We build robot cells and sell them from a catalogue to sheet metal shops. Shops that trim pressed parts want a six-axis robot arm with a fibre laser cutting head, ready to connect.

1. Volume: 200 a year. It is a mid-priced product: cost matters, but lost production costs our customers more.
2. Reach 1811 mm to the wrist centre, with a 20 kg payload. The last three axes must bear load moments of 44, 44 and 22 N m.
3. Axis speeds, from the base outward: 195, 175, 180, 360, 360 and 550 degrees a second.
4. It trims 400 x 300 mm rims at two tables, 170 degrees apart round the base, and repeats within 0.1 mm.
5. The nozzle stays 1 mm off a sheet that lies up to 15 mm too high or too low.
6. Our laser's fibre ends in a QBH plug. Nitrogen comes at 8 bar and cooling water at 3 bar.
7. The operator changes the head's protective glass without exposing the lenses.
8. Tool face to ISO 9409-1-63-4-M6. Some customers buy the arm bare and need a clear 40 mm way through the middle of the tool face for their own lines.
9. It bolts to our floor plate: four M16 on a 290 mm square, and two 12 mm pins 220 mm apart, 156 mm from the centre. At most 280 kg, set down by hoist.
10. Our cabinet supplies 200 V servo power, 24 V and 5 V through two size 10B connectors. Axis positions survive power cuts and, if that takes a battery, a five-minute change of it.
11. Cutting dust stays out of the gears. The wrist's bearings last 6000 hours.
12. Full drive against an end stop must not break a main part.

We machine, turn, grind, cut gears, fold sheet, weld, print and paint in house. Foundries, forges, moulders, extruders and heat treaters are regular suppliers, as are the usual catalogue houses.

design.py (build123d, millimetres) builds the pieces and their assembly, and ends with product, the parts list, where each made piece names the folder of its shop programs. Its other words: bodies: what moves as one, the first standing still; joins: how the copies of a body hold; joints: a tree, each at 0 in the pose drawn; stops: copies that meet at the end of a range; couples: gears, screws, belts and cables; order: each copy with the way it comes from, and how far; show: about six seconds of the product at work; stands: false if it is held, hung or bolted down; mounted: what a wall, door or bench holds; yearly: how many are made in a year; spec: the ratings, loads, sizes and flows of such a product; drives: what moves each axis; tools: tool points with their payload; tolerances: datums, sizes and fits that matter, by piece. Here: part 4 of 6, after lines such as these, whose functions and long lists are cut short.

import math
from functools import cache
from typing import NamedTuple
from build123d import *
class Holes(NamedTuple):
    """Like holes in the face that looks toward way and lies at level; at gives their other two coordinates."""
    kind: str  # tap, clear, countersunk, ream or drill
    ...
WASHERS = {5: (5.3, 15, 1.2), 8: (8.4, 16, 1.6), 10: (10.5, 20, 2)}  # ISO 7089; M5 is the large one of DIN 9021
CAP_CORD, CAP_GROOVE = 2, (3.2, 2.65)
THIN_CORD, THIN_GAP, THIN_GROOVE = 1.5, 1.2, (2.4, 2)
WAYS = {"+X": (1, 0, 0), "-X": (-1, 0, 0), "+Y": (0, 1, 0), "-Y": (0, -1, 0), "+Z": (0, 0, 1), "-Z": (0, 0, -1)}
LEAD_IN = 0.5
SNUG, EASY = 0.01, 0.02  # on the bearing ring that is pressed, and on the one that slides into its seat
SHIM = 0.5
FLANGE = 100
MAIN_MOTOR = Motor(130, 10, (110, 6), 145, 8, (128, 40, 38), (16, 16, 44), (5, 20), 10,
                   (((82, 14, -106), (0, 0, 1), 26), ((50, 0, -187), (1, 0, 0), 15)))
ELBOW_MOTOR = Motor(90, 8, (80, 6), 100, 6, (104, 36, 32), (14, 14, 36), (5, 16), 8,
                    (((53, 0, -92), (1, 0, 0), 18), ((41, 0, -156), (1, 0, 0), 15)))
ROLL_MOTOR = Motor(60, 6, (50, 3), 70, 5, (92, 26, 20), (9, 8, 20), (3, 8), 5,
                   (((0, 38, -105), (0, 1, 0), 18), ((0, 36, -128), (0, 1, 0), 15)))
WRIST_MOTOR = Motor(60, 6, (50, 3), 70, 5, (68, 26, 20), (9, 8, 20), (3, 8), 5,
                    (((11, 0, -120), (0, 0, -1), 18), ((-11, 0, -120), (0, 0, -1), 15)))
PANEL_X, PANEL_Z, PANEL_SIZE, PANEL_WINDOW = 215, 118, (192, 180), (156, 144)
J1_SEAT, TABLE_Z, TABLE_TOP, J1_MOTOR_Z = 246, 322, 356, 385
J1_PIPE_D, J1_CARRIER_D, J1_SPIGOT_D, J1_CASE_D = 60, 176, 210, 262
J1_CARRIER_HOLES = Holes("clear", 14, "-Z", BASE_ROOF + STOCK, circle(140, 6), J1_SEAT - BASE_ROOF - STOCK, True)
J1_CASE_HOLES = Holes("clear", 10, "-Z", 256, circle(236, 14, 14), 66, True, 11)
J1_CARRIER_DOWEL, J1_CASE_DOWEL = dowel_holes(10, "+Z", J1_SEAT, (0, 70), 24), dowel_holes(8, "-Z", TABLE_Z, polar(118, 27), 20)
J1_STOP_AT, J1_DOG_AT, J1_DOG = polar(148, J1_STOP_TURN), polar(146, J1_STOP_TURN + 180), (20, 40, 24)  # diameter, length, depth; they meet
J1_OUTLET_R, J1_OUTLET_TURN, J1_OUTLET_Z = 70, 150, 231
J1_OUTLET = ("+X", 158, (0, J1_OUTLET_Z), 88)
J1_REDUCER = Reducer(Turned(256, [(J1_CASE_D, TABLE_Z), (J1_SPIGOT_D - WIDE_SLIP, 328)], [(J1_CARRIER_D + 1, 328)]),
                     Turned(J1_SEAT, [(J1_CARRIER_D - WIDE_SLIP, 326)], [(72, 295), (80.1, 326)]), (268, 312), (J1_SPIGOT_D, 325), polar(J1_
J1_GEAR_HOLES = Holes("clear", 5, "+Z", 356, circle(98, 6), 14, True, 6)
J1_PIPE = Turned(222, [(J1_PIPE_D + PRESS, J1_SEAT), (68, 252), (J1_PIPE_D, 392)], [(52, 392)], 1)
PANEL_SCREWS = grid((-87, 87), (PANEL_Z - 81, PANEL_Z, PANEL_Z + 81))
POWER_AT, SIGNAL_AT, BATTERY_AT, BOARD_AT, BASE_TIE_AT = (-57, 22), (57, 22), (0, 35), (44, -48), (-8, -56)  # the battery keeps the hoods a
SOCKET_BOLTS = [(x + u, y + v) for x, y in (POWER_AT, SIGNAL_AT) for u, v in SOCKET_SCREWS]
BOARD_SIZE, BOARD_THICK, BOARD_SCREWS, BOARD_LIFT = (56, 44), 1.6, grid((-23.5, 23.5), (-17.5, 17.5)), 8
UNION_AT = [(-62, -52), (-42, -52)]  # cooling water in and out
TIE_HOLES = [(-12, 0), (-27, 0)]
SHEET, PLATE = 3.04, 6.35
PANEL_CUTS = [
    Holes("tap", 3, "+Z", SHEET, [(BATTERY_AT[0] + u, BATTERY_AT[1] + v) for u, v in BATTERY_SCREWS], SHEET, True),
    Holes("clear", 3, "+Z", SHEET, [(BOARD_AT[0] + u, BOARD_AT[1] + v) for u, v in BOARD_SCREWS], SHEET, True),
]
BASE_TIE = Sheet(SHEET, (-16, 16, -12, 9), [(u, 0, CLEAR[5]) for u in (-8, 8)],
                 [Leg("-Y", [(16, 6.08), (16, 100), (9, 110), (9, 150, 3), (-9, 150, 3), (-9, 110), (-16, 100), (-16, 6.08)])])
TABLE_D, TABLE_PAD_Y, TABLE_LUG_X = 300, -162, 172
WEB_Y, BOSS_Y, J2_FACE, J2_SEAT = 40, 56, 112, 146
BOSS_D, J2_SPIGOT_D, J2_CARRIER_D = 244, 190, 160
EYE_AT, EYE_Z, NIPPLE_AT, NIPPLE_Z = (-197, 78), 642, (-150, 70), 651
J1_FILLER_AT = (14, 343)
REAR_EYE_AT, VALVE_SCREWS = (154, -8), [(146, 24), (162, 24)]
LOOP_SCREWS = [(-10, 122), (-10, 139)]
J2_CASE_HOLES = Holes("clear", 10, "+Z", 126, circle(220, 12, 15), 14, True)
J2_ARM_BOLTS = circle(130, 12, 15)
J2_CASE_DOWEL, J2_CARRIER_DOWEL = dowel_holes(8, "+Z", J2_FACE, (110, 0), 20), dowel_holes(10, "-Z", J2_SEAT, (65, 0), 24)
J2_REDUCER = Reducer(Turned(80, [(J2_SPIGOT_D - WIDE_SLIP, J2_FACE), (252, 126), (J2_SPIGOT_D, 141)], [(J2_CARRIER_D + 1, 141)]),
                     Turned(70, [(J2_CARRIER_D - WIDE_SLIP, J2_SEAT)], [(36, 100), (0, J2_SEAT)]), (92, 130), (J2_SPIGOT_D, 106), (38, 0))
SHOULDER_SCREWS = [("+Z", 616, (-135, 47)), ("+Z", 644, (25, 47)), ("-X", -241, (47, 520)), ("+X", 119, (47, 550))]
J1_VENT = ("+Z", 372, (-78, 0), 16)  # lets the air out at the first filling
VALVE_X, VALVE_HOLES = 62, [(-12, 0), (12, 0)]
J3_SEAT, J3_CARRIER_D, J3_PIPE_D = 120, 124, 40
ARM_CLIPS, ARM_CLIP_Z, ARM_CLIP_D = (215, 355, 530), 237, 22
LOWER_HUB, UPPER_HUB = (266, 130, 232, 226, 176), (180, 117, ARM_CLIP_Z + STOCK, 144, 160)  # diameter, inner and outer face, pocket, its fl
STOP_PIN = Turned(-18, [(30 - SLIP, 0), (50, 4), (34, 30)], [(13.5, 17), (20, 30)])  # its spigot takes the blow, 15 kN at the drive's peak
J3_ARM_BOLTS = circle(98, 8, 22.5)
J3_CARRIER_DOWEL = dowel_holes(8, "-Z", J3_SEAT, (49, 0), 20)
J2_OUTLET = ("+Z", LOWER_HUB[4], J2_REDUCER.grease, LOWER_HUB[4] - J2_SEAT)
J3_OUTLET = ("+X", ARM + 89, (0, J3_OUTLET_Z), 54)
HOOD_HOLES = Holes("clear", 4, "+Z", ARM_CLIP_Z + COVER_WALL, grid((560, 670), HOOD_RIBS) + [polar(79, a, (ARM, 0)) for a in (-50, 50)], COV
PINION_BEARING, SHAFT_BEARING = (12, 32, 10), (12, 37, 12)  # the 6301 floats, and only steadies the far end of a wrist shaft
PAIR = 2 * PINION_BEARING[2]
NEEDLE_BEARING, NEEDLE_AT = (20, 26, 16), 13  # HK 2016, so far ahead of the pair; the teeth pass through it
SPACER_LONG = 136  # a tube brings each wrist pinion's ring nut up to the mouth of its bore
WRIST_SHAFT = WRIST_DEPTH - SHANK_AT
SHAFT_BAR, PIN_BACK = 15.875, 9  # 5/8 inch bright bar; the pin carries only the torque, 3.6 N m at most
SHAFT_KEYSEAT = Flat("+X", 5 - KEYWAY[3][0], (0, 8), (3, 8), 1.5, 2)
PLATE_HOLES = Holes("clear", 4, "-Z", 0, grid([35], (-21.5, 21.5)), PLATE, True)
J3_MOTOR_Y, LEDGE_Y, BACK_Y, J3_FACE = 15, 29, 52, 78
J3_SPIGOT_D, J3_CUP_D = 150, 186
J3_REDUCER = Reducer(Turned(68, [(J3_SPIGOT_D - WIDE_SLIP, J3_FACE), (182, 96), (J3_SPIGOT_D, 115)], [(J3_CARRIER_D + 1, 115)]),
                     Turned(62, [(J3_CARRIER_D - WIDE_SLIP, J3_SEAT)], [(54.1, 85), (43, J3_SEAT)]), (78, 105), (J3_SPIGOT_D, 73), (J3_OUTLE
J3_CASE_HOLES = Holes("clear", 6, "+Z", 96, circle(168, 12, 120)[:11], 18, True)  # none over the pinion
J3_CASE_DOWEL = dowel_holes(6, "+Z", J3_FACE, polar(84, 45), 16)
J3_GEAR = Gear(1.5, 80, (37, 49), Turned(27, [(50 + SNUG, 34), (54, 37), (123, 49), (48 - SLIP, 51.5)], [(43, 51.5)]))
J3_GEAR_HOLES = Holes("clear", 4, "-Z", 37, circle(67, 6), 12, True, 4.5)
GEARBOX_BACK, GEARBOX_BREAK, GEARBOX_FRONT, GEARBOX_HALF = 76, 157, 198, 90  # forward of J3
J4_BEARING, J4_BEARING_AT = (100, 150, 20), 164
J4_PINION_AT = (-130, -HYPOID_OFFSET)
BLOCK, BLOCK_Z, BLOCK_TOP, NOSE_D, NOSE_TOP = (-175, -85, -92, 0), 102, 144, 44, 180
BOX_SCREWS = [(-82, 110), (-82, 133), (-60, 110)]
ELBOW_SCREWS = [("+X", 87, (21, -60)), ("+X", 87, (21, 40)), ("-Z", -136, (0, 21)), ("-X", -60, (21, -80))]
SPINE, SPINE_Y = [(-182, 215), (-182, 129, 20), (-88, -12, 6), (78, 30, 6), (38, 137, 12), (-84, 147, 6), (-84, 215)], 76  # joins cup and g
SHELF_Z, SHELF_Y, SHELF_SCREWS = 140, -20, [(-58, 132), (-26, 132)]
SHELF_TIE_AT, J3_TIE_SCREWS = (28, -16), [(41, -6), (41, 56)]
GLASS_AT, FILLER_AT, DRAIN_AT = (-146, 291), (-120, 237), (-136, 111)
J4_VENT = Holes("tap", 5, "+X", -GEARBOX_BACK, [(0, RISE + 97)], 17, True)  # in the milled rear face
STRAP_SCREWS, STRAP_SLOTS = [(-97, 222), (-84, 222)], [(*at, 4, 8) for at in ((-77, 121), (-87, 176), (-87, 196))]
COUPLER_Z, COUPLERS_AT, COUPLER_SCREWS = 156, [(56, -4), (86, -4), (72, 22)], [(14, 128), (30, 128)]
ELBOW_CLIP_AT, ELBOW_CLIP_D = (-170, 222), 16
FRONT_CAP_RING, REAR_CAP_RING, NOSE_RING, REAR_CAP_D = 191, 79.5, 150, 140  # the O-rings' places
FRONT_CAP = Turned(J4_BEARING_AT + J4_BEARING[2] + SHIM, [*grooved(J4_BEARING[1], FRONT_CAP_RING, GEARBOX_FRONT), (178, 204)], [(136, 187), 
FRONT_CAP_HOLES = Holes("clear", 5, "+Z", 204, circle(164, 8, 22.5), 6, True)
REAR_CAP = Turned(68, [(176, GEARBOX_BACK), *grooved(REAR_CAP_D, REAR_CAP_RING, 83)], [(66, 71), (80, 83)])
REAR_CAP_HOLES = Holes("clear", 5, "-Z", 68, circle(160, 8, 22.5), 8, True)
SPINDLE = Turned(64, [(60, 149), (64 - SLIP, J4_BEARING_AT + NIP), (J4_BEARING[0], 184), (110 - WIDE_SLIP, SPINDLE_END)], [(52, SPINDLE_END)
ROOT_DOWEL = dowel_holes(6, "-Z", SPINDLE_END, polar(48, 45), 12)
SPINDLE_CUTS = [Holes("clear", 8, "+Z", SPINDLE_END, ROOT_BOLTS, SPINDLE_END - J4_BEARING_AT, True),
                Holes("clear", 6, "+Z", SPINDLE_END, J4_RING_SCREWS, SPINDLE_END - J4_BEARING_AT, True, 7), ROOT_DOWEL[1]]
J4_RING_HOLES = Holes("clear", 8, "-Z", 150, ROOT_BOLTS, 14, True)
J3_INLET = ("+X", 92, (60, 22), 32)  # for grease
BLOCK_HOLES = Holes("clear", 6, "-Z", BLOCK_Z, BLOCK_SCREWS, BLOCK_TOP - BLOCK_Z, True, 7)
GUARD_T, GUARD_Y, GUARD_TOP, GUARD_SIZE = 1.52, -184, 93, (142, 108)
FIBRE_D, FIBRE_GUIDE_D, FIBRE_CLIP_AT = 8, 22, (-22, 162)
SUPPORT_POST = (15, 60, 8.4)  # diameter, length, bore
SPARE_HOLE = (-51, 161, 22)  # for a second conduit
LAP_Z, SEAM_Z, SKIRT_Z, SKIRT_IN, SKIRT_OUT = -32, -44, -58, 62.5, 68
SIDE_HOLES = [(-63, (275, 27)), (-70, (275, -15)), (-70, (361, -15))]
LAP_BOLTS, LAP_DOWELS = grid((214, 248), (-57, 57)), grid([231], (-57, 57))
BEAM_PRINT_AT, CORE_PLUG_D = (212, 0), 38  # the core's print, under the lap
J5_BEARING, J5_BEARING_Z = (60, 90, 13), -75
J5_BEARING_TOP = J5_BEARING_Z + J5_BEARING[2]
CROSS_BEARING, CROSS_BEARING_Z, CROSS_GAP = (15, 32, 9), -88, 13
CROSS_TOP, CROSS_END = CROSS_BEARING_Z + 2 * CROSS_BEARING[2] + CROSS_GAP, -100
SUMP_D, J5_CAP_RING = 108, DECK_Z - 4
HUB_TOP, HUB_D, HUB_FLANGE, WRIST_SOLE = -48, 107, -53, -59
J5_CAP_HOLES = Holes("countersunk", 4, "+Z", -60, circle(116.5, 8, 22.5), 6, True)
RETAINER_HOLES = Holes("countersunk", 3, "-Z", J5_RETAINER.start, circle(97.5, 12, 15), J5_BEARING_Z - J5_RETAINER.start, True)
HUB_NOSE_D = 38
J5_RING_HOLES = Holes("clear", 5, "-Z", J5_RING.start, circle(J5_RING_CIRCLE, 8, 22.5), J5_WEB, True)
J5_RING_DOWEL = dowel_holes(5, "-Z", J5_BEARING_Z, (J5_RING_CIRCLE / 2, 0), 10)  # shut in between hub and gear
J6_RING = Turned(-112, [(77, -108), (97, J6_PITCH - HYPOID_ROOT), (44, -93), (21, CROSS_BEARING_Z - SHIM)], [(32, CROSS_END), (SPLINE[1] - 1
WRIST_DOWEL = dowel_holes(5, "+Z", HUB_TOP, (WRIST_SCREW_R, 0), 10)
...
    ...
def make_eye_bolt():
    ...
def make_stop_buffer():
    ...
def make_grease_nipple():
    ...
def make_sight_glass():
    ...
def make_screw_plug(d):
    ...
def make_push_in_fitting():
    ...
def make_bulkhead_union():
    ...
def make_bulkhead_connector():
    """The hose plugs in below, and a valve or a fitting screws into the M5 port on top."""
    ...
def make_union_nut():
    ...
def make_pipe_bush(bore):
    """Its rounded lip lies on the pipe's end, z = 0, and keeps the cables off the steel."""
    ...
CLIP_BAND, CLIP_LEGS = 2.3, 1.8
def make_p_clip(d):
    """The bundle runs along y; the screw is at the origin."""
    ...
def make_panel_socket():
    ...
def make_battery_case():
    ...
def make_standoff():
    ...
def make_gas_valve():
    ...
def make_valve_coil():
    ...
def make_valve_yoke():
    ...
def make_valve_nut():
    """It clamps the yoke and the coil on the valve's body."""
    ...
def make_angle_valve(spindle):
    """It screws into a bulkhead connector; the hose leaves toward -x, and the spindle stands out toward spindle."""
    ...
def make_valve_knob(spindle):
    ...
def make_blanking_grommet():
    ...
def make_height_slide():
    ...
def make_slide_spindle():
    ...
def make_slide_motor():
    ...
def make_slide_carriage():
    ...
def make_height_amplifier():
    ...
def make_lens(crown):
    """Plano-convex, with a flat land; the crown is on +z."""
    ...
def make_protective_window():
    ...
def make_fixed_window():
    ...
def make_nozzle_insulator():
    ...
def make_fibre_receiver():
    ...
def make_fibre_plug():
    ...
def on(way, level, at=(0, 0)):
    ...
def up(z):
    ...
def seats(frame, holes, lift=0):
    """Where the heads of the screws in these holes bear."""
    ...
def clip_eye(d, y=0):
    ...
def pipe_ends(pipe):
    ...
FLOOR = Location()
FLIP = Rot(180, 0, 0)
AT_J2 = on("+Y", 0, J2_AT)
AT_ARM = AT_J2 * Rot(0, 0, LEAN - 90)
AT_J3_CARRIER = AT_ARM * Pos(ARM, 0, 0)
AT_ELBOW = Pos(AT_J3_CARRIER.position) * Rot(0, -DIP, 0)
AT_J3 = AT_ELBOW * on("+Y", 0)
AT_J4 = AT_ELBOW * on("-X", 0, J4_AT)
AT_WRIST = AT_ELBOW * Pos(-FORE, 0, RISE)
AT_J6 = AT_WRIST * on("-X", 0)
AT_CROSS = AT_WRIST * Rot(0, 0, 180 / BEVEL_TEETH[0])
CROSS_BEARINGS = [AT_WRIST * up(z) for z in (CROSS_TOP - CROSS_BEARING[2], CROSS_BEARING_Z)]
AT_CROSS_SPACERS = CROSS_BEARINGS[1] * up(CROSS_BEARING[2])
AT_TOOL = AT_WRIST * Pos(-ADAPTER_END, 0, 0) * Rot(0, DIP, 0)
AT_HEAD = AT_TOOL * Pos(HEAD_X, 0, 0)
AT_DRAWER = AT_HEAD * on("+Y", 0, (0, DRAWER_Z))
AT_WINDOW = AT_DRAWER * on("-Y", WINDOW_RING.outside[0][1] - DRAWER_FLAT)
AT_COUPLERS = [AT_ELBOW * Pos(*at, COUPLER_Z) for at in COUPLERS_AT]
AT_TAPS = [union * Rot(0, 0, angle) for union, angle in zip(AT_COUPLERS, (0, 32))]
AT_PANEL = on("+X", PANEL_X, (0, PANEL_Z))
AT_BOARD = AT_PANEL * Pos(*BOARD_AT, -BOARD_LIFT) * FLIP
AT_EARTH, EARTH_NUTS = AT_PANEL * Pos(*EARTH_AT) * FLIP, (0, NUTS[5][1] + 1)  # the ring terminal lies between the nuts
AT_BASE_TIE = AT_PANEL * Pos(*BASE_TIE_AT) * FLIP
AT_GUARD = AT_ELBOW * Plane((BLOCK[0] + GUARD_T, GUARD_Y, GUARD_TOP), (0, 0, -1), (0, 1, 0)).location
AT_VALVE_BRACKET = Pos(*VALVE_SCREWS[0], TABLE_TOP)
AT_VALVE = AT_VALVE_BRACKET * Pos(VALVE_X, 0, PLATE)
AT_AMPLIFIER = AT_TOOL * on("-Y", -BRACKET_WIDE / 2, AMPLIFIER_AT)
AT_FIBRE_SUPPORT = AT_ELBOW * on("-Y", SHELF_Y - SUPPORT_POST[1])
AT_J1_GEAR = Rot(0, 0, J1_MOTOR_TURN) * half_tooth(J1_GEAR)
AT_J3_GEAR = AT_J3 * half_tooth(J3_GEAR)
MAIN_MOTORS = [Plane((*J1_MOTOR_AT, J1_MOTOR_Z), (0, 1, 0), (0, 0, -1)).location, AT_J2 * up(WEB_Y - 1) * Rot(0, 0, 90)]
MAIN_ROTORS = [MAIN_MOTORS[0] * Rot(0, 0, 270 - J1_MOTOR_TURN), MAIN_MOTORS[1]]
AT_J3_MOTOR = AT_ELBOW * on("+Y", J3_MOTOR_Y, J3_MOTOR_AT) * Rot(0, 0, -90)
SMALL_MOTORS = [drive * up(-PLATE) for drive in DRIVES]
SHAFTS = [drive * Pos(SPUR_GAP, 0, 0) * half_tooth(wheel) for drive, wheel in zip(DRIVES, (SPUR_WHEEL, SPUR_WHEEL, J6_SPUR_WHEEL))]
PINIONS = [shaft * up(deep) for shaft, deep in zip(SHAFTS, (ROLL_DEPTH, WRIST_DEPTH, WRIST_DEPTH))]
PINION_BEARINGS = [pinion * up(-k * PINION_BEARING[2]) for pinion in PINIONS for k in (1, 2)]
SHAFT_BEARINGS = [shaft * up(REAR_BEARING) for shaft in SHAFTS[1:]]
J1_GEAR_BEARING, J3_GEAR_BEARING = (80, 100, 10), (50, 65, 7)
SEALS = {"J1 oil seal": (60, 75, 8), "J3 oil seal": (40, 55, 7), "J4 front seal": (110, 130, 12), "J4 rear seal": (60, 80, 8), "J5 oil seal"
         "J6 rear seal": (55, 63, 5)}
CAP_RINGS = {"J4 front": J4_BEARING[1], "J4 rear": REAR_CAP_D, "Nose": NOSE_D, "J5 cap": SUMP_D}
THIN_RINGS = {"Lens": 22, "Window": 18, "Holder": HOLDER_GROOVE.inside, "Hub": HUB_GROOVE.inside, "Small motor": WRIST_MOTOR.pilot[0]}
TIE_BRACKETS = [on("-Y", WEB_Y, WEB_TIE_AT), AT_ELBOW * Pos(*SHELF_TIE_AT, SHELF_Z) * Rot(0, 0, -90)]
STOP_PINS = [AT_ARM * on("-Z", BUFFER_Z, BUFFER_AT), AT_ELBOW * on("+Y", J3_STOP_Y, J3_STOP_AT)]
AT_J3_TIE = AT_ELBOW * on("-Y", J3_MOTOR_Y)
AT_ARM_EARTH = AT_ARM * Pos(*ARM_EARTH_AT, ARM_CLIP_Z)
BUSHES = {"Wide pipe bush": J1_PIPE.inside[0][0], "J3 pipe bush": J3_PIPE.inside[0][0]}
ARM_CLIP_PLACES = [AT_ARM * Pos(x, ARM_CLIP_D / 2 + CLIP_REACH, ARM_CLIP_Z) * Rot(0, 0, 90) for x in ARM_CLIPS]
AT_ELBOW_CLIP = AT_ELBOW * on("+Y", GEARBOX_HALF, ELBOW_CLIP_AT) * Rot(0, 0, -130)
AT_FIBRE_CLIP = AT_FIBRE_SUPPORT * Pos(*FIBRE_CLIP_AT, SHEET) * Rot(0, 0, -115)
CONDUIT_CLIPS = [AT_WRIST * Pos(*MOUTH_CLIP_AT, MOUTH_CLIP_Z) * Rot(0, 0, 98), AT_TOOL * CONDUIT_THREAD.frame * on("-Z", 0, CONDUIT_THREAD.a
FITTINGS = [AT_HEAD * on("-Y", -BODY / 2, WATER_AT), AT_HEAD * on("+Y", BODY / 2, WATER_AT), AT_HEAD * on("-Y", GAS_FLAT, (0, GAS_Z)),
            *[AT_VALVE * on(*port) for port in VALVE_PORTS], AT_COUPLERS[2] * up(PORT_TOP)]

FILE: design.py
# Grease goes into each reducer on its motor's side, and leaves behind its output face: through the base at J1, through the lower arm at J2 and J3
AT_J1_OUTLET, *GREASE_PLUGS = [frame * on(*port[:3]) * up(-2) for frame, port in (
    (Rot(0, 0, J1_OUTLET_TURN), J1_OUTLET), (FLOOR, J1_VENT), (AT_ELBOW, J3_INLET), (AT_ARM, J2_OUTLET), (AT_ARM, J3_OUTLET))]
SOCKETS = [AT_PANEL * Pos(*at, SHEET) for at in (POWER_AT, SIGNAL_AT)]

DOWELS = {  # its two holes, their frame, the piece that it is pressed into, and that piece's body
    "J1 carrier dowel": (J1_CARRIER_DOWEL, FLOOR, "Base", "base"), "J1 case dowel": (J1_CASE_DOWEL, FLOOR, "Turret", "turret"),
    "J2 case dowel": (J2_CASE_DOWEL, AT_J2, "Turret", "turret"), "J2 carrier dowel": (J2_CARRIER_DOWEL, AT_ARM, "Lower arm", "lower arm"),
    "J3 carrier dowel": (J3_CARRIER_DOWEL, AT_J3_CARRIER, "Lower arm", "lower arm"), "J3 case dowel": (J3_CASE_DOWEL, AT_J3, "Elbow housing", "elbow"),
    "Root dowel": (ROOT_DOWEL, AT_J4, "Forearm", "forearm"), "Wrist dowel": (WRIST_DOWEL, AT_WRIST, "J5 hub", "wrist"), "J5 ring dowel": (J5_RING_DOWEL, AT_WRIST, "J5 hub", "wrist"),
    "Neck dowel": (NECK_DOWEL, AT_J6, "Tool adapter", "flange")}
PILOT_PINS = {  # the dowels beside a reducer's pilot: the pilot's size, and the frame of the casting that it enters
    "J1 carrier dowel": (J1_CARRIER_D, FLOOR), "J1 case dowel": (J1_SPIGOT_D, FLOOR), "J2 case dowel": (J2_SPIGOT_D, FLOOR),
    "J2 carrier dowel": (J2_CARRIER_D, AT_ARM), "J3 carrier dowel": (J3_CARRIER_D, AT_ARM), "J3 case dowel": (J3_SPIGOT_D, AT_ELBOW)}
DIAMOND_PINS = (*PILOT_PINS, "J5 ring dowel")
SHIMS = {"Pinion shim": (26, PINION_BEARING[1]), "J4 ring shim": (J4_BEARING[0], 114), "J5 ring shim": (J5_BEARING[0], 70),
         "J6 ring shim": (CROSS_BEARING[0], 21), "Bevel wheel shim": (J6_BEARING[0], 78), "J5 hub shim": (HUB_NOSE_D, J5_BEARING[0]),
         "J4 cap shim": (136, J4_BEARING[1]), "J5 cap shim": (84, J5_BEARING[1]), "J6 seat shim": (92, J6_BEARING[1])}

# Screws and nuts on shafts and in bores get thread locker. Flange sealant closes the oil joints that have no room for an O-ring:
# reducer carriers, motor plates, the J4 spindle's bolts, the J6 cap, the wrist's side cover, the vent screws and the tool flange
CAP, BUTTON, SUNK = "ISO4762", "ISO7380", "ISO10642"
SCREWS = {  # standard, thread, length, places
    "J1 carrier bolt": (CAP, 14, 50, seats(FLOOR, J1_CARRIER_HOLES)),
    "Panel screw": (CAP, 5, 12, [on("+X", PANEL_X + SHEET, at) for at in PANEL_SCREWS]),
    "Socket screw": (CAP, 4, 12, [AT_PANEL * Pos(*at, SHEET + 4) for at in SOCKET_BOLTS]),
    "Battery screw": (CAP, 3, 8, seats(AT_PANEL, PANEL_CUTS[0], 4)),
    "Standoff screw": (CAP, 3, 6, seats(AT_PANEL, PANEL_CUTS[1])),
    "Earth stud": (BUTTON, 5, 16, [AT_EARTH * up(-SHEET) * FLIP]),
    "Board screw": (CAP, 3, 6, [AT_BOARD * Pos(*at, BOARD_THICK) for at in BOARD_SCREWS]),
    "Base tie screw": (BUTTON, 5, 12, [AT_PANEL * Pos(BASE_TIE_AT[0] + u, BASE_TIE_AT[1], SHEET) for u, _, _ in BASE_TIE.holes]),
    "J1 gear screw": (CAP, 5, 16, seats(AT_J1_GEAR, J1_GEAR_HOLES)),
    "J1 case bolt": (CAP, 10, 70, seats(FLOOR, J1_CASE_HOLES)),
    "Main motor screw": (CAP, 8, 20, [p for motor in MAIN_MOTORS for p in seats(motor, motor_holes(MAIN_MOTOR))]),
    "J2 case bolt": (CAP, 10, 35, seats(AT_J2, J2_CASE_HOLES)),
    "Turret bracket screw": (CAP, 5, 16, [Pos(*at, TABLE_TOP + PLATE) for at in VALVE_SCREWS + LOOP_SCREWS]),
    "Turret tie screw": (CAP, 5, 12, [TIE_BRACKETS[0] * Pos(*at, SHEET) for at in TIE_HOLES]),
    "Valve screw": (CAP, 4, 12, [AT_VALVE * Pos(*at, -PLATE) * FLIP for at in VALVE_HOLES]),
    "Shoulder cover screw": (BUTTON, 5, 12, [on(*screw) for screw in SHOULDER_SCREWS]),
    "J2 arm bolt": (CAP, 12, 55, [AT_ARM * Pos(*at, LOWER_HUB[4] + PLATE) for at in J2_ARM_BOLTS]),
    "J2 stop screw": (CAP, 12, 55, [place * up(STOP_PIN.inside[0][1]) for place in STOP_PINS]),
    "J3 arm bolt": (CAP, 8, 60, [AT_J3_CARRIER * Pos(*at, UPPER_HUB[4] + PLATE) for at in J3_ARM_BOLTS]),
    "Arm clip screw": (CAP, 5, 12, [clip * up(CLIP_LEGS) for clip in ARM_CLIP_PLACES]),
    "Arm earth screw": (CAP, 5, 10, [AT_ARM_EARTH * up(1)]),  # the ring terminal lies under its head
    "Cable cover screw": (BUTTON, 4, 10, seats(AT_ARM, HOOD_HOLES)),
    "J3 gear screw": (CAP, 4, 16, seats(AT_J3_GEAR, J3_GEAR_HOLES)),
    "J3 case bolt": (CAP, 6, 30, seats(AT_J3, J3_CASE_HOLES)),
    "J3 motor screw": (CAP, 6, 20, seats(AT_J3_MOTOR, motor_holes(ELBOW_MOTOR))),
    "J4 front cap screw": (CAP, 5, 16, seats(AT_J4, FRONT_CAP_HOLES)),
    "J4 rear cap screw": (CAP, 5, 16, seats(AT_J4, REAR_CAP_HOLES)),
    "Pinion housing screw": (CAP, 6, 45, seats(AT_ELBOW, BLOCK_HOLES)),
    "Small motor screw": (CAP, 5, 25, [p for motor in SMALL_MOTORS for p in seats(motor, motor_holes(WRIST_MOTOR))]),
    "Motor plate screw": (CAP, 4, 16, [p for motor in SMALL_MOTORS for p in seats(motor, PLATE_HOLES)]),
    "Vent screw": (BUTTON, 5, 6, [*seats(AT_ELBOW, J4_VENT), *seats(AT_WRIST, BEAM_VENT), *seats(AT_WRIST, WRIST_VENT)]),
    "Strap screw": (BUTTON, 5, 8, [AT_ELBOW * on("-Y", -GEARBOX_HALF - SHEET, at) for at in STRAP_SCREWS]),
    "Coupler screw": (CAP, 5, 12, [AT_ELBOW * on("+Y", SPINE_Y + SHEET, at) for at in COUPLER_SCREWS]),
    "Side cover screw": (BUTTON, 4, 6, [AT_WRIST * on("-Y", -SIDE_COVER_Y - GUARD_T, at) for at in SIDE_COVER_SCREWS]),
    "Guard screw": (BUTTON, 4, 10, [AT_ELBOW * on("-X", BLOCK[0] - GUARD_T, at) for at in BOX_SCREWS]),
    "Elbow cover screw": (BUTTON, 5, 12, [AT_ELBOW * on(*screw) for screw in ELBOW_SCREWS]),
    "Elbow bracket screw": (CAP, 5, 12, [*[AT_J3_TIE * Pos(*at, SHEET) for at in J3_TIE_SCREWS],
                                         *[TIE_BRACKETS[1] * Pos(*at, SHEET) for at in TIE_HOLES]]),
    "Elbow clip screw": (CAP, 5, 10, [clip * up(CLIP_LEGS) for clip in (AT_ELBOW_CLIP, AT_FIBRE_CLIP)]),
    "J4 ring screw": (CAP, 6, 50, seats(AT_J4, SPINDLE_CUTS[1])),
    "Forearm bolt": (CAP, 8, 80, seats(AT_J4, J4_RING_HOLES)),
    "Lap bolt": (CAP, 8, 90, seats(AT_WRIST, LAP_HOLES)),
    "Forearm cover screw": (BUTTON, 4, 8, [p for holes in BELLY_HOLES for p in seats(AT_WRIST, holes)]),
    "Blanking screw": (BUTTON, 5, 6, [AT_WRIST * on("-Y", y, at) for y, at in SIDE_HOLES] + seats(AT_WRIST, BEAM_SIDE_HOLE)),

    "J5 cap screw": (SUNK, 4, 14, seats(AT_WRIST, J5_CAP_HOLES)),
    "Retainer screw": (SUNK, 3, 10, seats(AT_WRIST, RETAINER_HOLES)),
    "J5 ring screw": (CAP, 5, 16, seats(AT_WRIST, J5_RING_HOLES)),
    "Wrist housing screw": (CAP, 5, 20, seats(AT_WRIST, WRIST_HOLES)),
    "J6 cap screw": (CAP, 4, 20, seats(AT_J6, J6_CAP_HOLES)),
    "Flange screw": (CAP, 4, 40, seats(AT_J6, FLANGE_HOLES)),
    "Adapter screw": (CAP, 6, 16, seats(AT_J6, ADAPTER_HOLES)),
    "Neck screw": (CAP, 5, 20, seats(AT_J6, NECK_HOLES)),
    "Head screw": (CAP, 5, 50, seats(AT_HEAD, BODY_HOLES)),
    "Drawer screw": (CAP, 3, 10, seats(AT_DRAWER, DRAWER_HOLES)),
    "Amplifier screw": (CAP, 3, 20, [AT_AMPLIFIER * Pos(*at, AMPLIFIER_SIZE[2]) for at in AMPLIFIER_SCREWS]),
    "Rail screw": (CAP, 4, 12, seats(AT_TOOL, RAIL_HOLES)),
    "Carriage screw": (CAP, 4, 35, seats(AT_TOOL, CARRIAGE_HOLES)),
    "Holder screw": (CAP, 3, 10, [place * FLIP for place in seats(AT_HEAD, HOLDER_HOLES, -HOLDER_HOLES.depth)]),
    "Support screw": (CAP, 8, 80, [AT_FIBRE_SUPPORT * Pos(*at, SHEET + WASHERS[8][2]) for at in SHELF_SCREWS]),
    "Conduit clip screw": (CAP, 5, 8, [clip * up(CLIP_LEGS) for clip in CONDUIT_CLIPS]),
}


def screws(name):
    *size, places = SCREWS[name]
    return [place * make_screw(*size) for place in places]


def dowel_size(name):
    hole = DOWELS[name][0][0]
    return hole.size, round(2 * hole.depth - 2)


def dowel(name):
    ((hole, _), frame, *_), (d, long) = DOWELS[name], dowel_size(name)
    if name in DIAMOND_PINS:
        return frame * Plane((*hole.at[0], hole.level), (*hole.at[0], 0), WAYS[hole.way]).location * up(-long / 2) * make_diamond_pin(d, long)
    return frame * Pos(*hole.at[0], hole.level - long / 2) * make_pin(d, long)


def keyed(frame, seat):
    return frame * on(seat.way, seat.level, seat.at) * Rot(0, 0, 90) * make_key(*seat.size)


if __name__ == "__main__":
    spur_pinion, spur_wheel, motor_plate, wrist_shaft, tie_bracket = make_spur_pinion(), make_spur_wheel(), make_motor_plate(), make_wrist_shaft(), make_tie_bracket()
    ring_nut, pinion_spacer, stop_pin, stop_buffer = make_ring_nut(), make_pinion_spacer(), make_j2_stop_pin(), make_stop_buffer()
    assembly = Compound(children=[
        FLOOR * make_base(),  # Base-1
        FLOOR * make_j1_pipe(),  # J1 pipe-1
        Pos(*J1_STOP_AT) * make_j1_stop(),  # J1 stop-1
        Pos(*J1_DOG_AT, TABLE_Z + J1_DOG[2] - J1_DOG[1]) * make_pin(J1_DOG[0] + 3 * SNUG, J1_DOG[1]),  # J1 stop dog-1
        AT_PANEL * make_connector_panel(),  # Connector panel-1
        SOCKETS[0] * make_panel_socket(),  # Power socket-1
        SOCKETS[1] * make_panel_socket(),  # Signal socket-1
        AT_PANEL * Pos(*BATTERY_AT, SHEET) * make_battery_case(),  # Battery case-1
        AT_BOARD * make_backup_board(),  # Backup board-1
        *[AT_BOARD * Pos(*at, -BOARD_LIFT) * make_standoff() for at in BOARD_SCREWS],  # Standoff
        *[AT_PANEL * Pos(*at, SHEET) * Rot(0, 0, 30) * make_bulkhead_union() for at in UNION_AT],  # Water union
        *[AT_PANEL * Pos(*at, -4) * Rot(0, 0, 30) * make_union_nut() for at in UNION_AT],  # Union nut
        *[place * make_bulkhead_connector() for place in AT_COUPLERS],  # Elbow union
        *[place * up(-SHEET - 4) * make_union_nut() for place in AT_COUPLERS],  # Elbow union nut
        AT_ELBOW * up(COUPLER_Z) * FLIP * make_coupler_bracket(),  # Coupler bracket-1
        AT_ELBOW * on("-Y", -GEARBOX_HALF) * make_gearbox_strap(),  # Gearbox strap-1
        *[AT_PANEL * Pos(*at) * FLIP * make_nut(4) for at in SOCKET_BOLTS],  # Nut M4
        *[AT_EARTH * up(z) * make_nut(5) for z in EARTH_NUTS],  # Earth nut
        AT_BASE_TIE * make_base_tie_bracket(),  # Base tie bracket-1
        *[AT_BASE_TIE * Pos(u, v, SHEET) * make_nut(5) for u, v, _ in BASE_TIE.holes],  # Nut M5
        FLOOR * make_reducer_carrier(J1_REDUCER, Holes("tap", 14, "-Z", J1_SEAT, J1_CARRIER_HOLES.at, 26), J1_CARRIER_DOWEL[1]),  # J1 reducer carrier-1
        FLOOR * make_reducer_case(J1_REDUCER, J1_CASE_HOLES, J1_CASE_DOWEL[1]),  # J1 reducer case-1
        AT_J1_GEAR * make_j1_reducer_input(),  # J1 reducer input-1
        up(J1_REDUCER.seal[1]) * make_o_ring(J1_SPIGOT_D),  # J1 O-ring-1
        AT_J1_GEAR * make_j1_centre_gear(),  # J1 centre gear-1
        up(359) * make_bearing_ring(J1_GEAR_BEARING, True),  # J1 gear bearing inner ring-1
        up(359) * make_bearing_ring(J1_GEAR_BEARING, False),  # J1 gear bearing outer ring-1
        FLOOR * make_turret(),  # Turret-1
        up(TABLE_Z + 58) * FLIP * make_oil_seal(*SEALS["J1 oil seal"]),  # J1 oil seal-1
        *[place * make_motor_case(MAIN_MOTOR) for place in MAIN_MOTORS],  # Main motor case
        *[place * make_motor_stator(MAIN_MOTOR) for place in MAIN_MOTORS],  # Main motor stator
        *[place * make_motor_brake(MAIN_MOTOR) for place in MAIN_MOTORS],  # Main motor brake
        *[place * make_motor_encoder(MAIN_MOTOR) for place in MAIN_MOTORS],  # Main motor encoder
        *[place * make_motor_rotor(MAIN_MOTOR) for place in MAIN_ROTORS],  # Main motor rotor
        *[place * up(MAIN_MOTOR.pilot[1] / 2) * make_o_ring(MAIN_MOTOR.pilot[0]) for place in MAIN_MOTORS],  # Main motor O-ring
        *[keyed(place, motor_keyseat(MAIN_MOTOR)) for place in MAIN_ROTORS],  # Main motor key
        *[place * up(MAIN_MOTOR.shaft[2]) * make_washer(10) for place in MAIN_ROTORS],  # Washer M10
        *[place * up(MAIN_MOTOR.shaft[2] + WASHERS[10][2]) * make_nut(10) for place in MAIN_ROTORS],  # Nut M10
        MAIN_ROTORS[0] * make_j1_pinion(),  # J1 pinion-1
        MAIN_ROTORS[1] * make_j2_reducer_input(),  # J2 reducer input-1
        AT_J2 * make_reducer_case(J2_REDUCER, J2_CASE_HOLES, J2_CASE_DOWEL[1]),  # J2 reducer case-1
        AT_ARM * make_reducer_carrier(J2_REDUCER, Holes("tap", 12, "+Z", J2_SEAT, J2_ARM_BOLTS, 22), J2_CARRIER_DOWEL[1]),  # J2 reducer carrier-1
        AT_J2 * up(J2_REDUCER.seal[1]) * make_o_ring(J2_SPIGOT_D),  # J2 O-ring-1
        FLOOR * make_shoulder_cover(),  # Shoulder cover-1
        Pos(*EYE_AT, EYE_Z) * make_eye_bolt(),  # Eye bolt-1
        Pos(*REAR_EYE_AT, TABLE_TOP) * make_eye_bolt(),  # Eye bolt-2
        Pos(*NIPPLE_AT, NIPPLE_Z) * make_grease_nipple(),  # Grease nipple-1
        AT_VALVE_BRACKET * make_valve_bracket(),  # Valve bracket-1
        AT_VALVE * make_gas_valve(),  # Gas valve-1
        AT_VALVE * make_valve_coil(),  # Valve coil-1
        AT_VALVE * make_valve_yoke(),  # Valve yoke-1
        AT_VALVE * make_valve_nut(),  # Valve nut-1
        Pos(*LOOP_SCREWS[0], TABLE_TOP) * make_loop_bracket(),  # Loop bracket-1
        *[place * tie_bracket for place in TIE_BRACKETS],  # Tie bracket
        AT_ARM * make_lower_arm(),  # Lower arm-1
        AT_ARM * up(LOWER_HUB[4]) * make_j2_clamp_plate(),  # J2 clamp plate-1
        AT_J3_CARRIER * up(UPPER_HUB[4]) * make_j3_clamp_plate(),  # J3 clamp plate-1
        *[place * stop_pin for place in STOP_PINS],  # J2 stop pin
        *[place * stop_buffer for place in STOP_PINS],  # Stop buffer
        *[place * make_p_clip(ARM_CLIP_D) for place in ARM_CLIP_PLACES],  # Arm clip
        AT_J3_CARRIER * make_j3_pipe(),  # J3 pipe-1
        *[AT_J3_CARRIER * place * make_pipe_bush(BUSHES["J3 pipe bush"]) for place in pipe_ends(J3_PIPE)],  # J3 pipe bush
        *[place * make_pipe_bush(BUSHES["Wide pipe bush"]) for place in (*pipe_ends(J1_PIPE), AT_J4 * pipe_ends(SPINDLE)[0])],  # Wide pipe bush
        AT_ARM * make_arm_cable_cover(),  # Arm cable cover-1
        AT_J3_TIE * make_j3_tie_bracket(),  # J3 tie bracket-1
        AT_J3_CARRIER * make_reducer_carrier(J3_REDUCER, Holes("tap", 8, "+Z", J3_SEAT, J3_ARM_BOLTS, 16), J3_CARRIER_DOWEL[1]),  # J3 reducer carrier-1
        AT_J3 * make_reducer_case(J3_REDUCER, J3_CASE_HOLES, J3_CASE_DOWEL[1]),  # J3 reducer case-1
        AT_J3_GEAR * make_j3_reducer_input(),  # J3 reducer input-1
        AT_J3 * up(J3_REDUCER.seal[1]) * make_o_ring(J3_SPIGOT_D),  # J3 O-ring-1
        AT_J3_GEAR * make_j3_centre_gear(),  # J3 centre gear-1
        AT_J3 * up(J3_GEAR.blank.start) * make_bearing_ring(J3_GEAR_BEARING, True),  # J3 gear bearing inner ring-1
        AT_J3 * up(J3_GEAR.blank.start) * make_bearing_ring(J3_GEAR_BEARING, False),  # J3 gear bearing outer ring-1
        AT_ELBOW * make_elbow_housing(),  # Elbow housing-1
        AT_J3 * up(J3_MOTOR_Y + 0.5) * make_oil_seal(*SEALS["J3 oil seal"]),  # J3 oil seal-1
        AT_J3_MOTOR * make_motor_case(ELBOW_MOTOR),  # J3 motor case-1
        AT_J3_MOTOR * make_motor_stator(ELBOW_MOTOR),  # J3 motor stator-1
        AT_J3_MOTOR * make_motor_brake(ELBOW_MOTOR),  # J3 motor brake-1
        AT_J3_MOTOR * make_motor_encoder(ELBOW_MOTOR),  # J3 motor encoder-1
        AT_J3_MOTOR * make_motor_rotor(ELBOW_MOTOR),  # J3 motor rotor-1
        AT_J3_MOTOR * up(ELBOW_MOTOR.pilot[1] / 2) * make_o_ring(ELBOW_MOTOR.pilot[0]),  # J3 motor O-ring-1
        keyed(AT_J3_MOTOR, motor_keyseat(ELBOW_MOTOR)),  # J3 motor key-1
        AT_J3_MOTOR * make_j3_pinion(),  # J3 pinion-1
        AT_J3_MOTOR * up(ELBOW_MOTOR.shaft[2]) * make_washer(8),  # Washer M8-1
        AT_J3_MOTOR * up(ELBOW_MOTOR.shaft[2] + WASHERS[8][2]) * make_nut(8),  # Nut M8-1
        AT_ELBOW * make_elbow_cover(),  # Elbow cover-1
        AT_J4 * make_j4_spindle(),  # J4 spindle-1
        AT_J4 * make_j4_ring_gear(),  # J4 ring gear-1
        AT_J4 * up(J4_BEARING_AT) * make_bearing_ring(J4_BEARING, True, True),  # J4 bearing inner ring-1
        AT_J4 * up(J4_BEARING_AT) * make_bearing_ring(J4_BEARING, False, True),  # J4 bearing outer ring-1
        AT_J4 * make_j4_front_cap(),  # J4 front cap-1
        AT_J4 * make_j4_rear_cap(),  # J4 rear cap-1
        AT_J4 * up(FRONT_CAP.inside[1][1]) * FLIP * make_oil_seal(*SEALS["J4 front seal"]),  # J4 front seal-1
        AT_J4 * up(REAR_CAP.inside[0][1]) * make_oil_seal(*SEALS["J4 rear seal"]),  # J4 rear seal-1
        AT_ELBOW * on("-Y", -GEARBOX_HALF, GLASS_AT) * make_sight_glass(),  # Sight glass-1
        AT_ELBOW * on("-Y", -GEARBOX_HALF, FILLER_AT) * make_screw_plug(10),  # Filler plug-1
        on("-Y", TABLE_PAD_Y, J1_FILLER_AT) * make_screw_plug(10),  # Filler plug-2
        AT_ELBOW * on("-Y", BLOCK[2], DRAIN_AT) * make_screw_plug(8),  # Drain plug-1
        seats(AT_WRIST, BEAM_DRAIN)[0] * make_screw_plug(8),  # Drain plug-2
        seats(AT_WRIST, BEAM_FILLER)[0] * make_screw_plug(8),  # Wrist filler plug-1
        seats(AT_WRIST, BEAM_GLASS)[0] * make_sight_glass(),  # Sight glass-2
        AT_WRIST * on("-Y", -SIDE_COVER_Y) * make_wrist_side_cover(),  # Wrist side cover-1
        AT_ELBOW * make_j4_pinion_housing(),  # J4 pinion housing-1
        *[place * wrist_shaft for place in SHAFTS[1:]],  # Wrist shaft
        PINIONS[0] * make_j4_hypoid_pinion(),  # J4 hypoid pinion-1
        PINIONS[1] * make_wrist_hypoid_pinion("J5"),  # J5 hypoid pinion-1
        PINIONS[2] * make_wrist_hypoid_pinion("J6"),  # J6 hypoid pinion-1
        *[place * on("+X", -7, (0, WRIST_SHAFT - PIN_BACK)) * make_pin(3, 14, 1.8) for place in SHAFTS[1:]],  # Spring pin
        *[place * make_bearing_ring(SHAFT_BEARING, True) for place in SHAFT_BEARINGS],  # Shaft bearing inner ring
        *[place * make_bearing_ring(SHAFT_BEARING, False) for place in SHAFT_BEARINGS],  # Shaft bearing outer ring
        *[place * make_bearing_ring(PINION_BEARING, True) for place in PINION_BEARINGS],  # Pinion bearing inner ring
        *[place * make_bearing_ring(PINION_BEARING, False) for place in PINION_BEARINGS],  # Pinion bearing outer ring
        *[place * up(NEEDLE_AT) * make_needle_bearing() for place in PINIONS],  # Needle bearing
        *[place * up(-PAIR) * FLIP * make_lock_nut() for place in PINIONS],  # Lock nut
        *[place * up(-PAIR) * FLIP * pinion_spacer for place in PINIONS[1:]],  # Pinion spacer
        *[place * up(-PAIR - back) * FLIP * ring_nut for place, back in zip(PINIONS, (0, SPACER_LONG, SPACER_LONG))],  # Ring nut
        AT_WRIST * up(CROSS_TOP) * ring_nut,  # Ring nut-4
        *[place * make_shim(*SHIMS["Pinion shim"]) for place in PINIONS],  # Pinion shim
        AT_WRIST * up(CROSS_BEARING_Z - SHIM) * make_shim(*SHIMS["Pinion shim"]),  # Pinion shim-4
        AT_J4 * up(J4_BEARING_AT - SHIM) * make_shim(*SHIMS["J4 ring shim"]),  # J4 ring shim-1
        AT_WRIST * up(J5_BEARING_Z - SHIM) * make_shim(*SHIMS["J5 ring shim"]),  # J5 ring shim-1
        AT_WRIST * up(CROSS_BEARING_Z - SHIM) * make_shim(*SHIMS["J6 ring shim"]),  # J6 ring shim-1
        AT_J6 * up(J6_BEARING_AT - SHIM) * make_shim(*SHIMS["Bevel wheel shim"]),  # Bevel wheel shim-1
        AT_WRIST * up(J5_BEARING_Z - SHIM) * make_j5_hub_shim(),  # J5 hub shim-1
        AT_J4 * up(FRONT_CAP.start - SHIM) * make_shim(*SHIMS["J4 cap shim"]),  # J4 cap shim-1
        AT_WRIST * up(J5_BEARING_TOP) * make_shim(*SHIMS["J5 cap shim"]),  # J5 cap shim-1
        AT_J6 * up(J6_BEARING_AT - SHIM) * make_shim(*SHIMS["J6 seat shim"]),  # J6 seat shim-1
        *[place * up(2) * make_shaft_circlip() for place in SHAFTS],  # Shaft circlip
        *[keyed(place, SHAFT_KEYSEAT) for place in SHAFTS],  # Small key
        *[keyed(place, motor_keyseat(WRIST_MOTOR)) for place in SMALL_MOTORS],  # Small key
        *[place * spur_wheel for place in SHAFTS[:2]],  # Spur wheel
        SHAFTS[2] * make_j6_spur_wheel(),  # J6 spur wheel-1
        *[place * spur_pinion for place in SMALL_MOTORS[:2]],  # Spur pinion
        SMALL_MOTORS[2] * make_j6_spur_pinion(),  # J6 spur pinion-1
        *[place * up(WRIST_MOTOR.shaft[2]) * make_washer(5) for place in SMALL_MOTORS],  # Motor shaft washer
        *[place * up(WRIST_MOTOR.shaft[2] + WASHERS[5][2]) * make_nut(5) for place in SMALL_MOTORS],  # Motor shaft nut
        *[place * motor_plate for place in SMALL_MOTORS],  # Motor plate
        *[place * up(THIN_GAP / 2) * make_cord_ring(THIN_RINGS["Small motor"], THIN_CORD) for place in SMALL_MOTORS],  # Small motor O-ring
        SMALL_MOTORS[0] * make_motor_case(ROLL_MOTOR),  # J4 motor case-1
        SMALL_MOTORS[0] * make_motor_stator(ROLL_MOTOR),  # J4 motor stator-1
        SMALL_MOTORS[0] * make_motor_brake(ROLL_MOTOR),  # J4 motor brake-1
        SMALL_MOTORS[0] * make_motor_encoder(ROLL_MOTOR),  # J4 motor encoder-1
        SMALL_MOTORS[0] * make_motor_rotor(ROLL_MOTOR),  # J4 motor rotor-1
        *[place * make_motor_case(WRIST_MOTOR) for place in SMALL_MOTORS[1:]],  # Wrist motor case
        *[place * make_motor_stator(WRIST_MOTOR) for place in SMALL_MOTORS[1:]],  # Wrist motor stator
        *[place * make_motor_brake(WRIST_MOTOR) for place in SMALL_MOTORS[1:]],  # Wrist motor brake
        *[place * make_motor_encoder(WRIST_MOTOR) for place in SMALL_MOTORS[1:]],  # Wrist motor encoder
        *[place * make_motor_rotor(WRIST_MOTOR) for place in SMALL_MOTORS[1:]],  # Wrist motor rotor
        AT_WRIST * make_forearm(),  # Forearm-1
        AT_WRIST * make_forearm_cover(),  # Forearm cover-1
        AT_WRIST * make_wrist_beam(),  # Wrist beam-1
        AT_WRIST * Pos(*LAP_DOWELS[0], LAP_Z - 7.5) * make_pin(6, 16),  # Lap dowel-1
        AT_WRIST * Pos(*LAP_DOWELS[1], LAP_Z - 7) * Rot(0, 0, 90) * make_diamond_pin(6, 14),  # Lap diamond pin-1
        AT_WRIST * make_j5_retainer(),  # J5 retainer-1
        AT_WRIST * make_j5_cap(),  # J5 cap-1
        AT_WRIST * up(-54.3) * FLIP * make_oil_seal(*SEALS["J5 oil seal"]),  # J5 oil seal-1
        AT_WRIST * up(J5_BEARING_Z) * make_bearing_ring(J5_BEARING, True, True),  # J5 bearing inner ring-1
        AT_WRIST * up(J5_BEARING_Z) * make_bearing_ring(J5_BEARING, False, True),  # J5 bearing outer ring-1
        AT_WRIST * make_j5_hub(),  # J5 hub-1
        AT_WRIST * make_j5_ring_gear(),  # J5 ring gear-1
        *[place * make_bearing_ring(CROSS_BEARING, True) for place in CROSS_BEARINGS],  # Cross bearing inner ring
        *[place * make_bearing_ring(CROSS_BEARING, False) for place in CROSS_BEARINGS],  # Cross bearing outer ring
        AT_CROSS_SPACERS * make_cross_inner_spacer(),  # Cross inner spacer-1
        AT_CROSS_SPACERS * make_cross_outer_spacer(),  # Cross outer spacer-1
        AT_CROSS * FLIP * make_bevel_pinion(),  # Bevel pinion-1
        AT_WRIST * up(HUB_TOP - THIN_GAP / 2) * make_cord_ring(THIN_RINGS["Hub"], THIN_CORD),  # Hub O-ring-1
        AT_CROSS * make_j6_ring_gear(),  # J6 ring gear-1
        AT_CROSS * up(J6_RING.inside[0][1]) * FLIP * make_washer(10),  # Washer M10-3
        AT_CROSS * up(J6_RING.inside[0][1] - WASHERS[10][2]) * FLIP * make_nut(10),  # Nut M10-3
        AT_WRIST * make_wrist_housing(),  # Wrist housing-1
        AT_J6 * up(REAR_SEAL_AT) * make_oil_seal(*SEALS["J6 rear seal"]),  # J6 rear seal-1
        AT_J4 * up(FRONT_CAP_RING) * make_cap_ring(CAP_RINGS["J4 front"]),  # J4 front O-ring-1
        AT_J4 * up(REAR_CAP_RING) * make_cap_ring(CAP_RINGS["J4 rear"]),  # J4 rear O-ring-1

        AT_ELBOW * Pos(*J4_PINION_AT, NOSE_RING) * make_cap_ring(CAP_RINGS["Nose"]),  # Nose O-ring-1
        AT_WRIST * up(J5_CAP_RING) * make_cap_ring(CAP_RINGS["J5 cap"]),  # J5 cap O-ring-1
        AT_WRIST * Pos(*BEAM_PRINT_AT, LAP_Z - LEAD_IN) * make_core_plug(),  # Core plug-1
        *[place * make_screw_plug(8) for place in GREASE_PLUGS],  # Grease plug
        AT_J1_OUTLET * make_screw_plug(10),  # J1 outlet plug-1
        AT_J6 * make_bevel_wheel(),  # Bevel wheel-1
        AT_J6 * up(J6_BEARING_AT) * make_bearing_ring(J6_BEARING, True, True),  # J6 bearing inner ring-1
        AT_J6 * up(J6_BEARING_AT) * make_bearing_ring(J6_BEARING, False, True),  # J6 bearing outer ring-1
        AT_J6 * make_j6_cap(),  # J6 cap-1
        AT_J6 * up(84.5) * FLIP * make_oil_seal(*SEALS["J6 oil seal"]),  # J6 oil seal-1
        AT_J6 * make_tool_flange(),  # Tool flange-1
        AT_J6 * Pos(*TOOL_DOWEL[0], FLANGE - 7) * make_pin(6, 14),  # Tool dowel-1
        dowel("J1 carrier dowel"),  # J1 carrier dowel-1
        dowel("J1 case dowel"),  # J1 case dowel-1
        dowel("J2 case dowel"),  # J2 case dowel-1
        dowel("J2 carrier dowel"),  # J2 carrier dowel-1
        dowel("J3 carrier dowel"),  # J3 carrier dowel-1
        dowel("J3 case dowel"),  # J3 case dowel-1
        dowel("Root dowel"),  # Root dowel-1
        dowel("Wrist dowel"),  # Wrist dowel-1
        dowel("J5 ring dowel"),  # J5 ring dowel-1
        dowel("Neck dowel"),  # Neck dowel-1
        AT_J6 * make_tool_adapter(),  # Tool adapter-1
        AT_TOOL * make_head_bracket(),  # Head bracket-1
        AT_TOOL * make_height_slide(),  # Height slide-1
        AT_TOOL * make_slide_spindle(),  # Slide spindle-1
        AT_TOOL * make_slide_motor(),  # Slide motor-1
        AT_TOOL * make_slide_carriage(),  # Slide carriage-1
        AT_TOOL * make_head_carrier(),  # Head carrier-1
        AT_HEAD * up(BODY_Z[0] - THIN_GAP / 2) * make_cord_ring(THIN_RINGS["Holder"], THIN_CORD),  # Holder O-ring-1
        AT_AMPLIFIER * make_height_amplifier(),  # Height amplifier-1
        AT_HEAD * make_head_body(),  # Head body-1
        AT_HEAD * up(COLLIMATOR_Z) * FLIP * make_lens(1.2),  # Collimating lens-1
        AT_HEAD * up(LENS_SPACER.start) * make_lens(0.6),  # Focus lens-1
        AT_HEAD * make_focus_ring(),  # Focus ring-1
        AT_HEAD * make_collimator_tube(),  # Collimator tube-1
        AT_HEAD * make_fibre_receiver(),  # Fibre receiver-1
        AT_HEAD * make_fibre_plug(),  # Fibre plug-1
        AT_HEAD * make_nozzle_holder(),  # Nozzle holder-1
        AT_HEAD * make_lens_spacer(),  # Lens spacer-1
        AT_HEAD * up(FIXED_Z) * make_fixed_window(),  # Fixed window-1
        AT_HEAD * make_window_spacer(),  # Window spacer-1
        AT_DRAWER * make_window_drawer(),  # Window drawer-1
        AT_DRAWER * on("+Y", (DRAWER_SIZE[1] / 2 + DRAWER_FLAT - DRAWER_GROOVE.deep) / 2) * make_cord_ring(DRAWER_GROOVE.inside, CAP_CORD),  # Drawer O-ring-1
        AT_WINDOW * make_protective_window(),  # Protective window-1
        AT_WINDOW * make_window_ring(),  # Window ring-1
        AT_HEAD * up(COLLIMATOR.start - THIN_GAP / 2) * make_cord_ring(THIN_RINGS["Lens"], THIN_CORD),  # Lens O-ring-1
        AT_WINDOW * up(-WINDOW_THICK - THIN_GAP / 2) * make_cord_ring(THIN_RINGS["Window"], THIN_CORD),  # Window O-ring-1
        AT_HEAD * make_nozzle_insulator(),  # Nozzle insulator-1
        AT_HEAD * make_nozzle(),  # Nozzle-1
        *[place * make_push_in_fitting() for place in FITTINGS],  # Push-in fitting
        AT_GUARD * make_motor_guard(),  # Motor guard-1
        AT_FIBRE_SUPPORT * make_fibre_support(),  # Fibre support-1
        *[AT_ELBOW * on("-Y", SHELF_Y, at) * make_pin(*SUPPORT_POST) for at in SHELF_SCREWS],  # Support post
        *[AT_FIBRE_SUPPORT * Pos(*at, SHEET) * make_washer(8) for at in SHELF_SCREWS],  # Support washer
        AT_FIBRE_SUPPORT * Pos(*SPARE_HOLE[:2], SHEET) * make_blanking_grommet(),  # Blanking grommet-1
        AT_TAPS[0] * make_angle_valve("+Z"),  # Needle valve-1
        AT_TAPS[0] * make_valve_knob("+Z"),  # Needle valve knob-1
        AT_TAPS[1] * make_angle_valve("-Y"),  # Stop cock-1
        AT_TAPS[1] * make_valve_knob("-Y"),  # Stop cock knob-1
        AT_FIBRE_CLIP * make_p_clip(FIBRE_GUIDE_D),  # Fibre clip-1
        AT_FIBRE_CLIP * Pos(*clip_eye(FIBRE_GUIDE_D)) * Rot(90, 0, 0) * make_fibre_guide(),  # Fibre guide-1
        AT_FIBRE_CLIP * up(-SHEET) * FLIP * make_nut(5),  # Nut M5-3
        AT_ELBOW_CLIP * make_p_clip(ELBOW_CLIP_D),  # Elbow clip-1
        *[place * make_p_clip(CONDUIT_D) for place in CONDUIT_CLIPS],  # Conduit clip
        *screws("J1 carrier bolt"),  # J1 carrier bolt
        *screws("Panel screw"),  # Panel screw
        *screws("Socket screw"),  # Socket screw
        *screws("Battery screw"),  # Battery screw
        *screws("Standoff screw"),  # Standoff screw
        *screws("Earth stud"),  # Earth stud
        *screws("Turret tie screw"),  # Turret tie screw
        *screws("Board screw"),  # Board screw
        *screws("Base tie screw"),  # Base tie screw
        *screws("J1 gear screw"),  # J1 gear screw
        *screws("J1 case bolt"),  # J1 case bolt
        *screws("Main motor screw"),  # Main motor screw
        *screws("J2 case bolt"),  # J2 case bolt
        *screws("Turret bracket screw"),  # Turret bracket screw
        *screws("Valve screw"),  # Valve screw
        *screws("Shoulder cover screw"),  # Shoulder cover screw
        *screws("J2 arm bolt"),  # J2 arm bolt
        *screws("J3 arm bolt"),  # J3 arm bolt
        *screws("Arm clip screw"),  # Arm clip screw
        *screws("Arm earth screw"),  # Arm earth screw
        *screws("Cable cover screw"),  # Cable cover screw
        *screws("J3 gear screw"),  # J3 gear screw
        *screws("J3 case bolt"),  # J3 case bolt
        *screws("J3 motor screw"),  # J3 motor screw
        *screws("J4 front cap screw"),  # J4 front cap screw
        *screws("J4 rear cap screw"),  # J4 rear cap screw
        *screws("Pinion housing screw"),  # Pinion housing screw
        *screws("Small motor screw"),  # Small motor screw
        *screws("Guard screw"),  # Guard screw
        *screws("Elbow cover screw"),  # Elbow cover screw
        *screws("Elbow bracket screw"),  # Elbow bracket screw
        *screws("Elbow clip screw"),  # Elbow clip screw
        *screws("J4 ring screw"),  # J4 ring screw
        *screws("Forearm bolt"),  # Forearm bolt
        *screws("Lap bolt"),  # Lap bolt
        *screws("Forearm cover screw"),  # Forearm cover screw
        *screws("Blanking screw"),  # Blanking screw
        *screws("J5 cap screw"),  # J5 cap screw
        *screws("Retainer screw"),  # Retainer screw
        *screws("J5 ring screw"),  # J5 ring screw
        *screws("Wrist housing screw"),  # Wrist housing screw
        *screws("J6 cap screw"),  # J6 cap screw
        *screws("Flange screw"),  # Flange screw
        *screws("Adapter screw"),  # Adapter screw
        *screws("Neck screw"),  # Neck screw
        *screws("Head screw"),  # Head screw
        *screws("Amplifier screw"),  # Amplifier screw
        *screws("J2 stop screw"),  # J2 stop screw
        *screws("Motor plate screw"),  # Motor plate screw
        *screws("Vent screw"),  # Vent screw
        *screws("Strap screw"),  # Strap screw
        *screws("Coupler screw"),  # Coupler screw
        *screws("Side cover screw"),  # Side cover screw
        *screws("Drawer screw"),  # Drawer screw
        *screws("Rail screw"),  # Rail screw
        *screws("Carriage screw"),  # Carriage screw
        *screws("Holder screw"),  # Holder screw
        *screws("Support screw"),  # Support screw
        *screws("Conduit clip screw"),  # Conduit clip screw
    ])


# ---------------------------------------------------------------- pieces
YELLOW, YELLOW_PLASTIC = "#f7d93c paint", "#f7d93c plastic"
A356, AL, GEAR_STEEL, SHAFT_STEEL, SHEET_STEEL = "aluminium A356", "aluminium 6061-T6", "case-hardening steel 16MnCr5", "alloy steel 42CrMo4", "steel DC01"
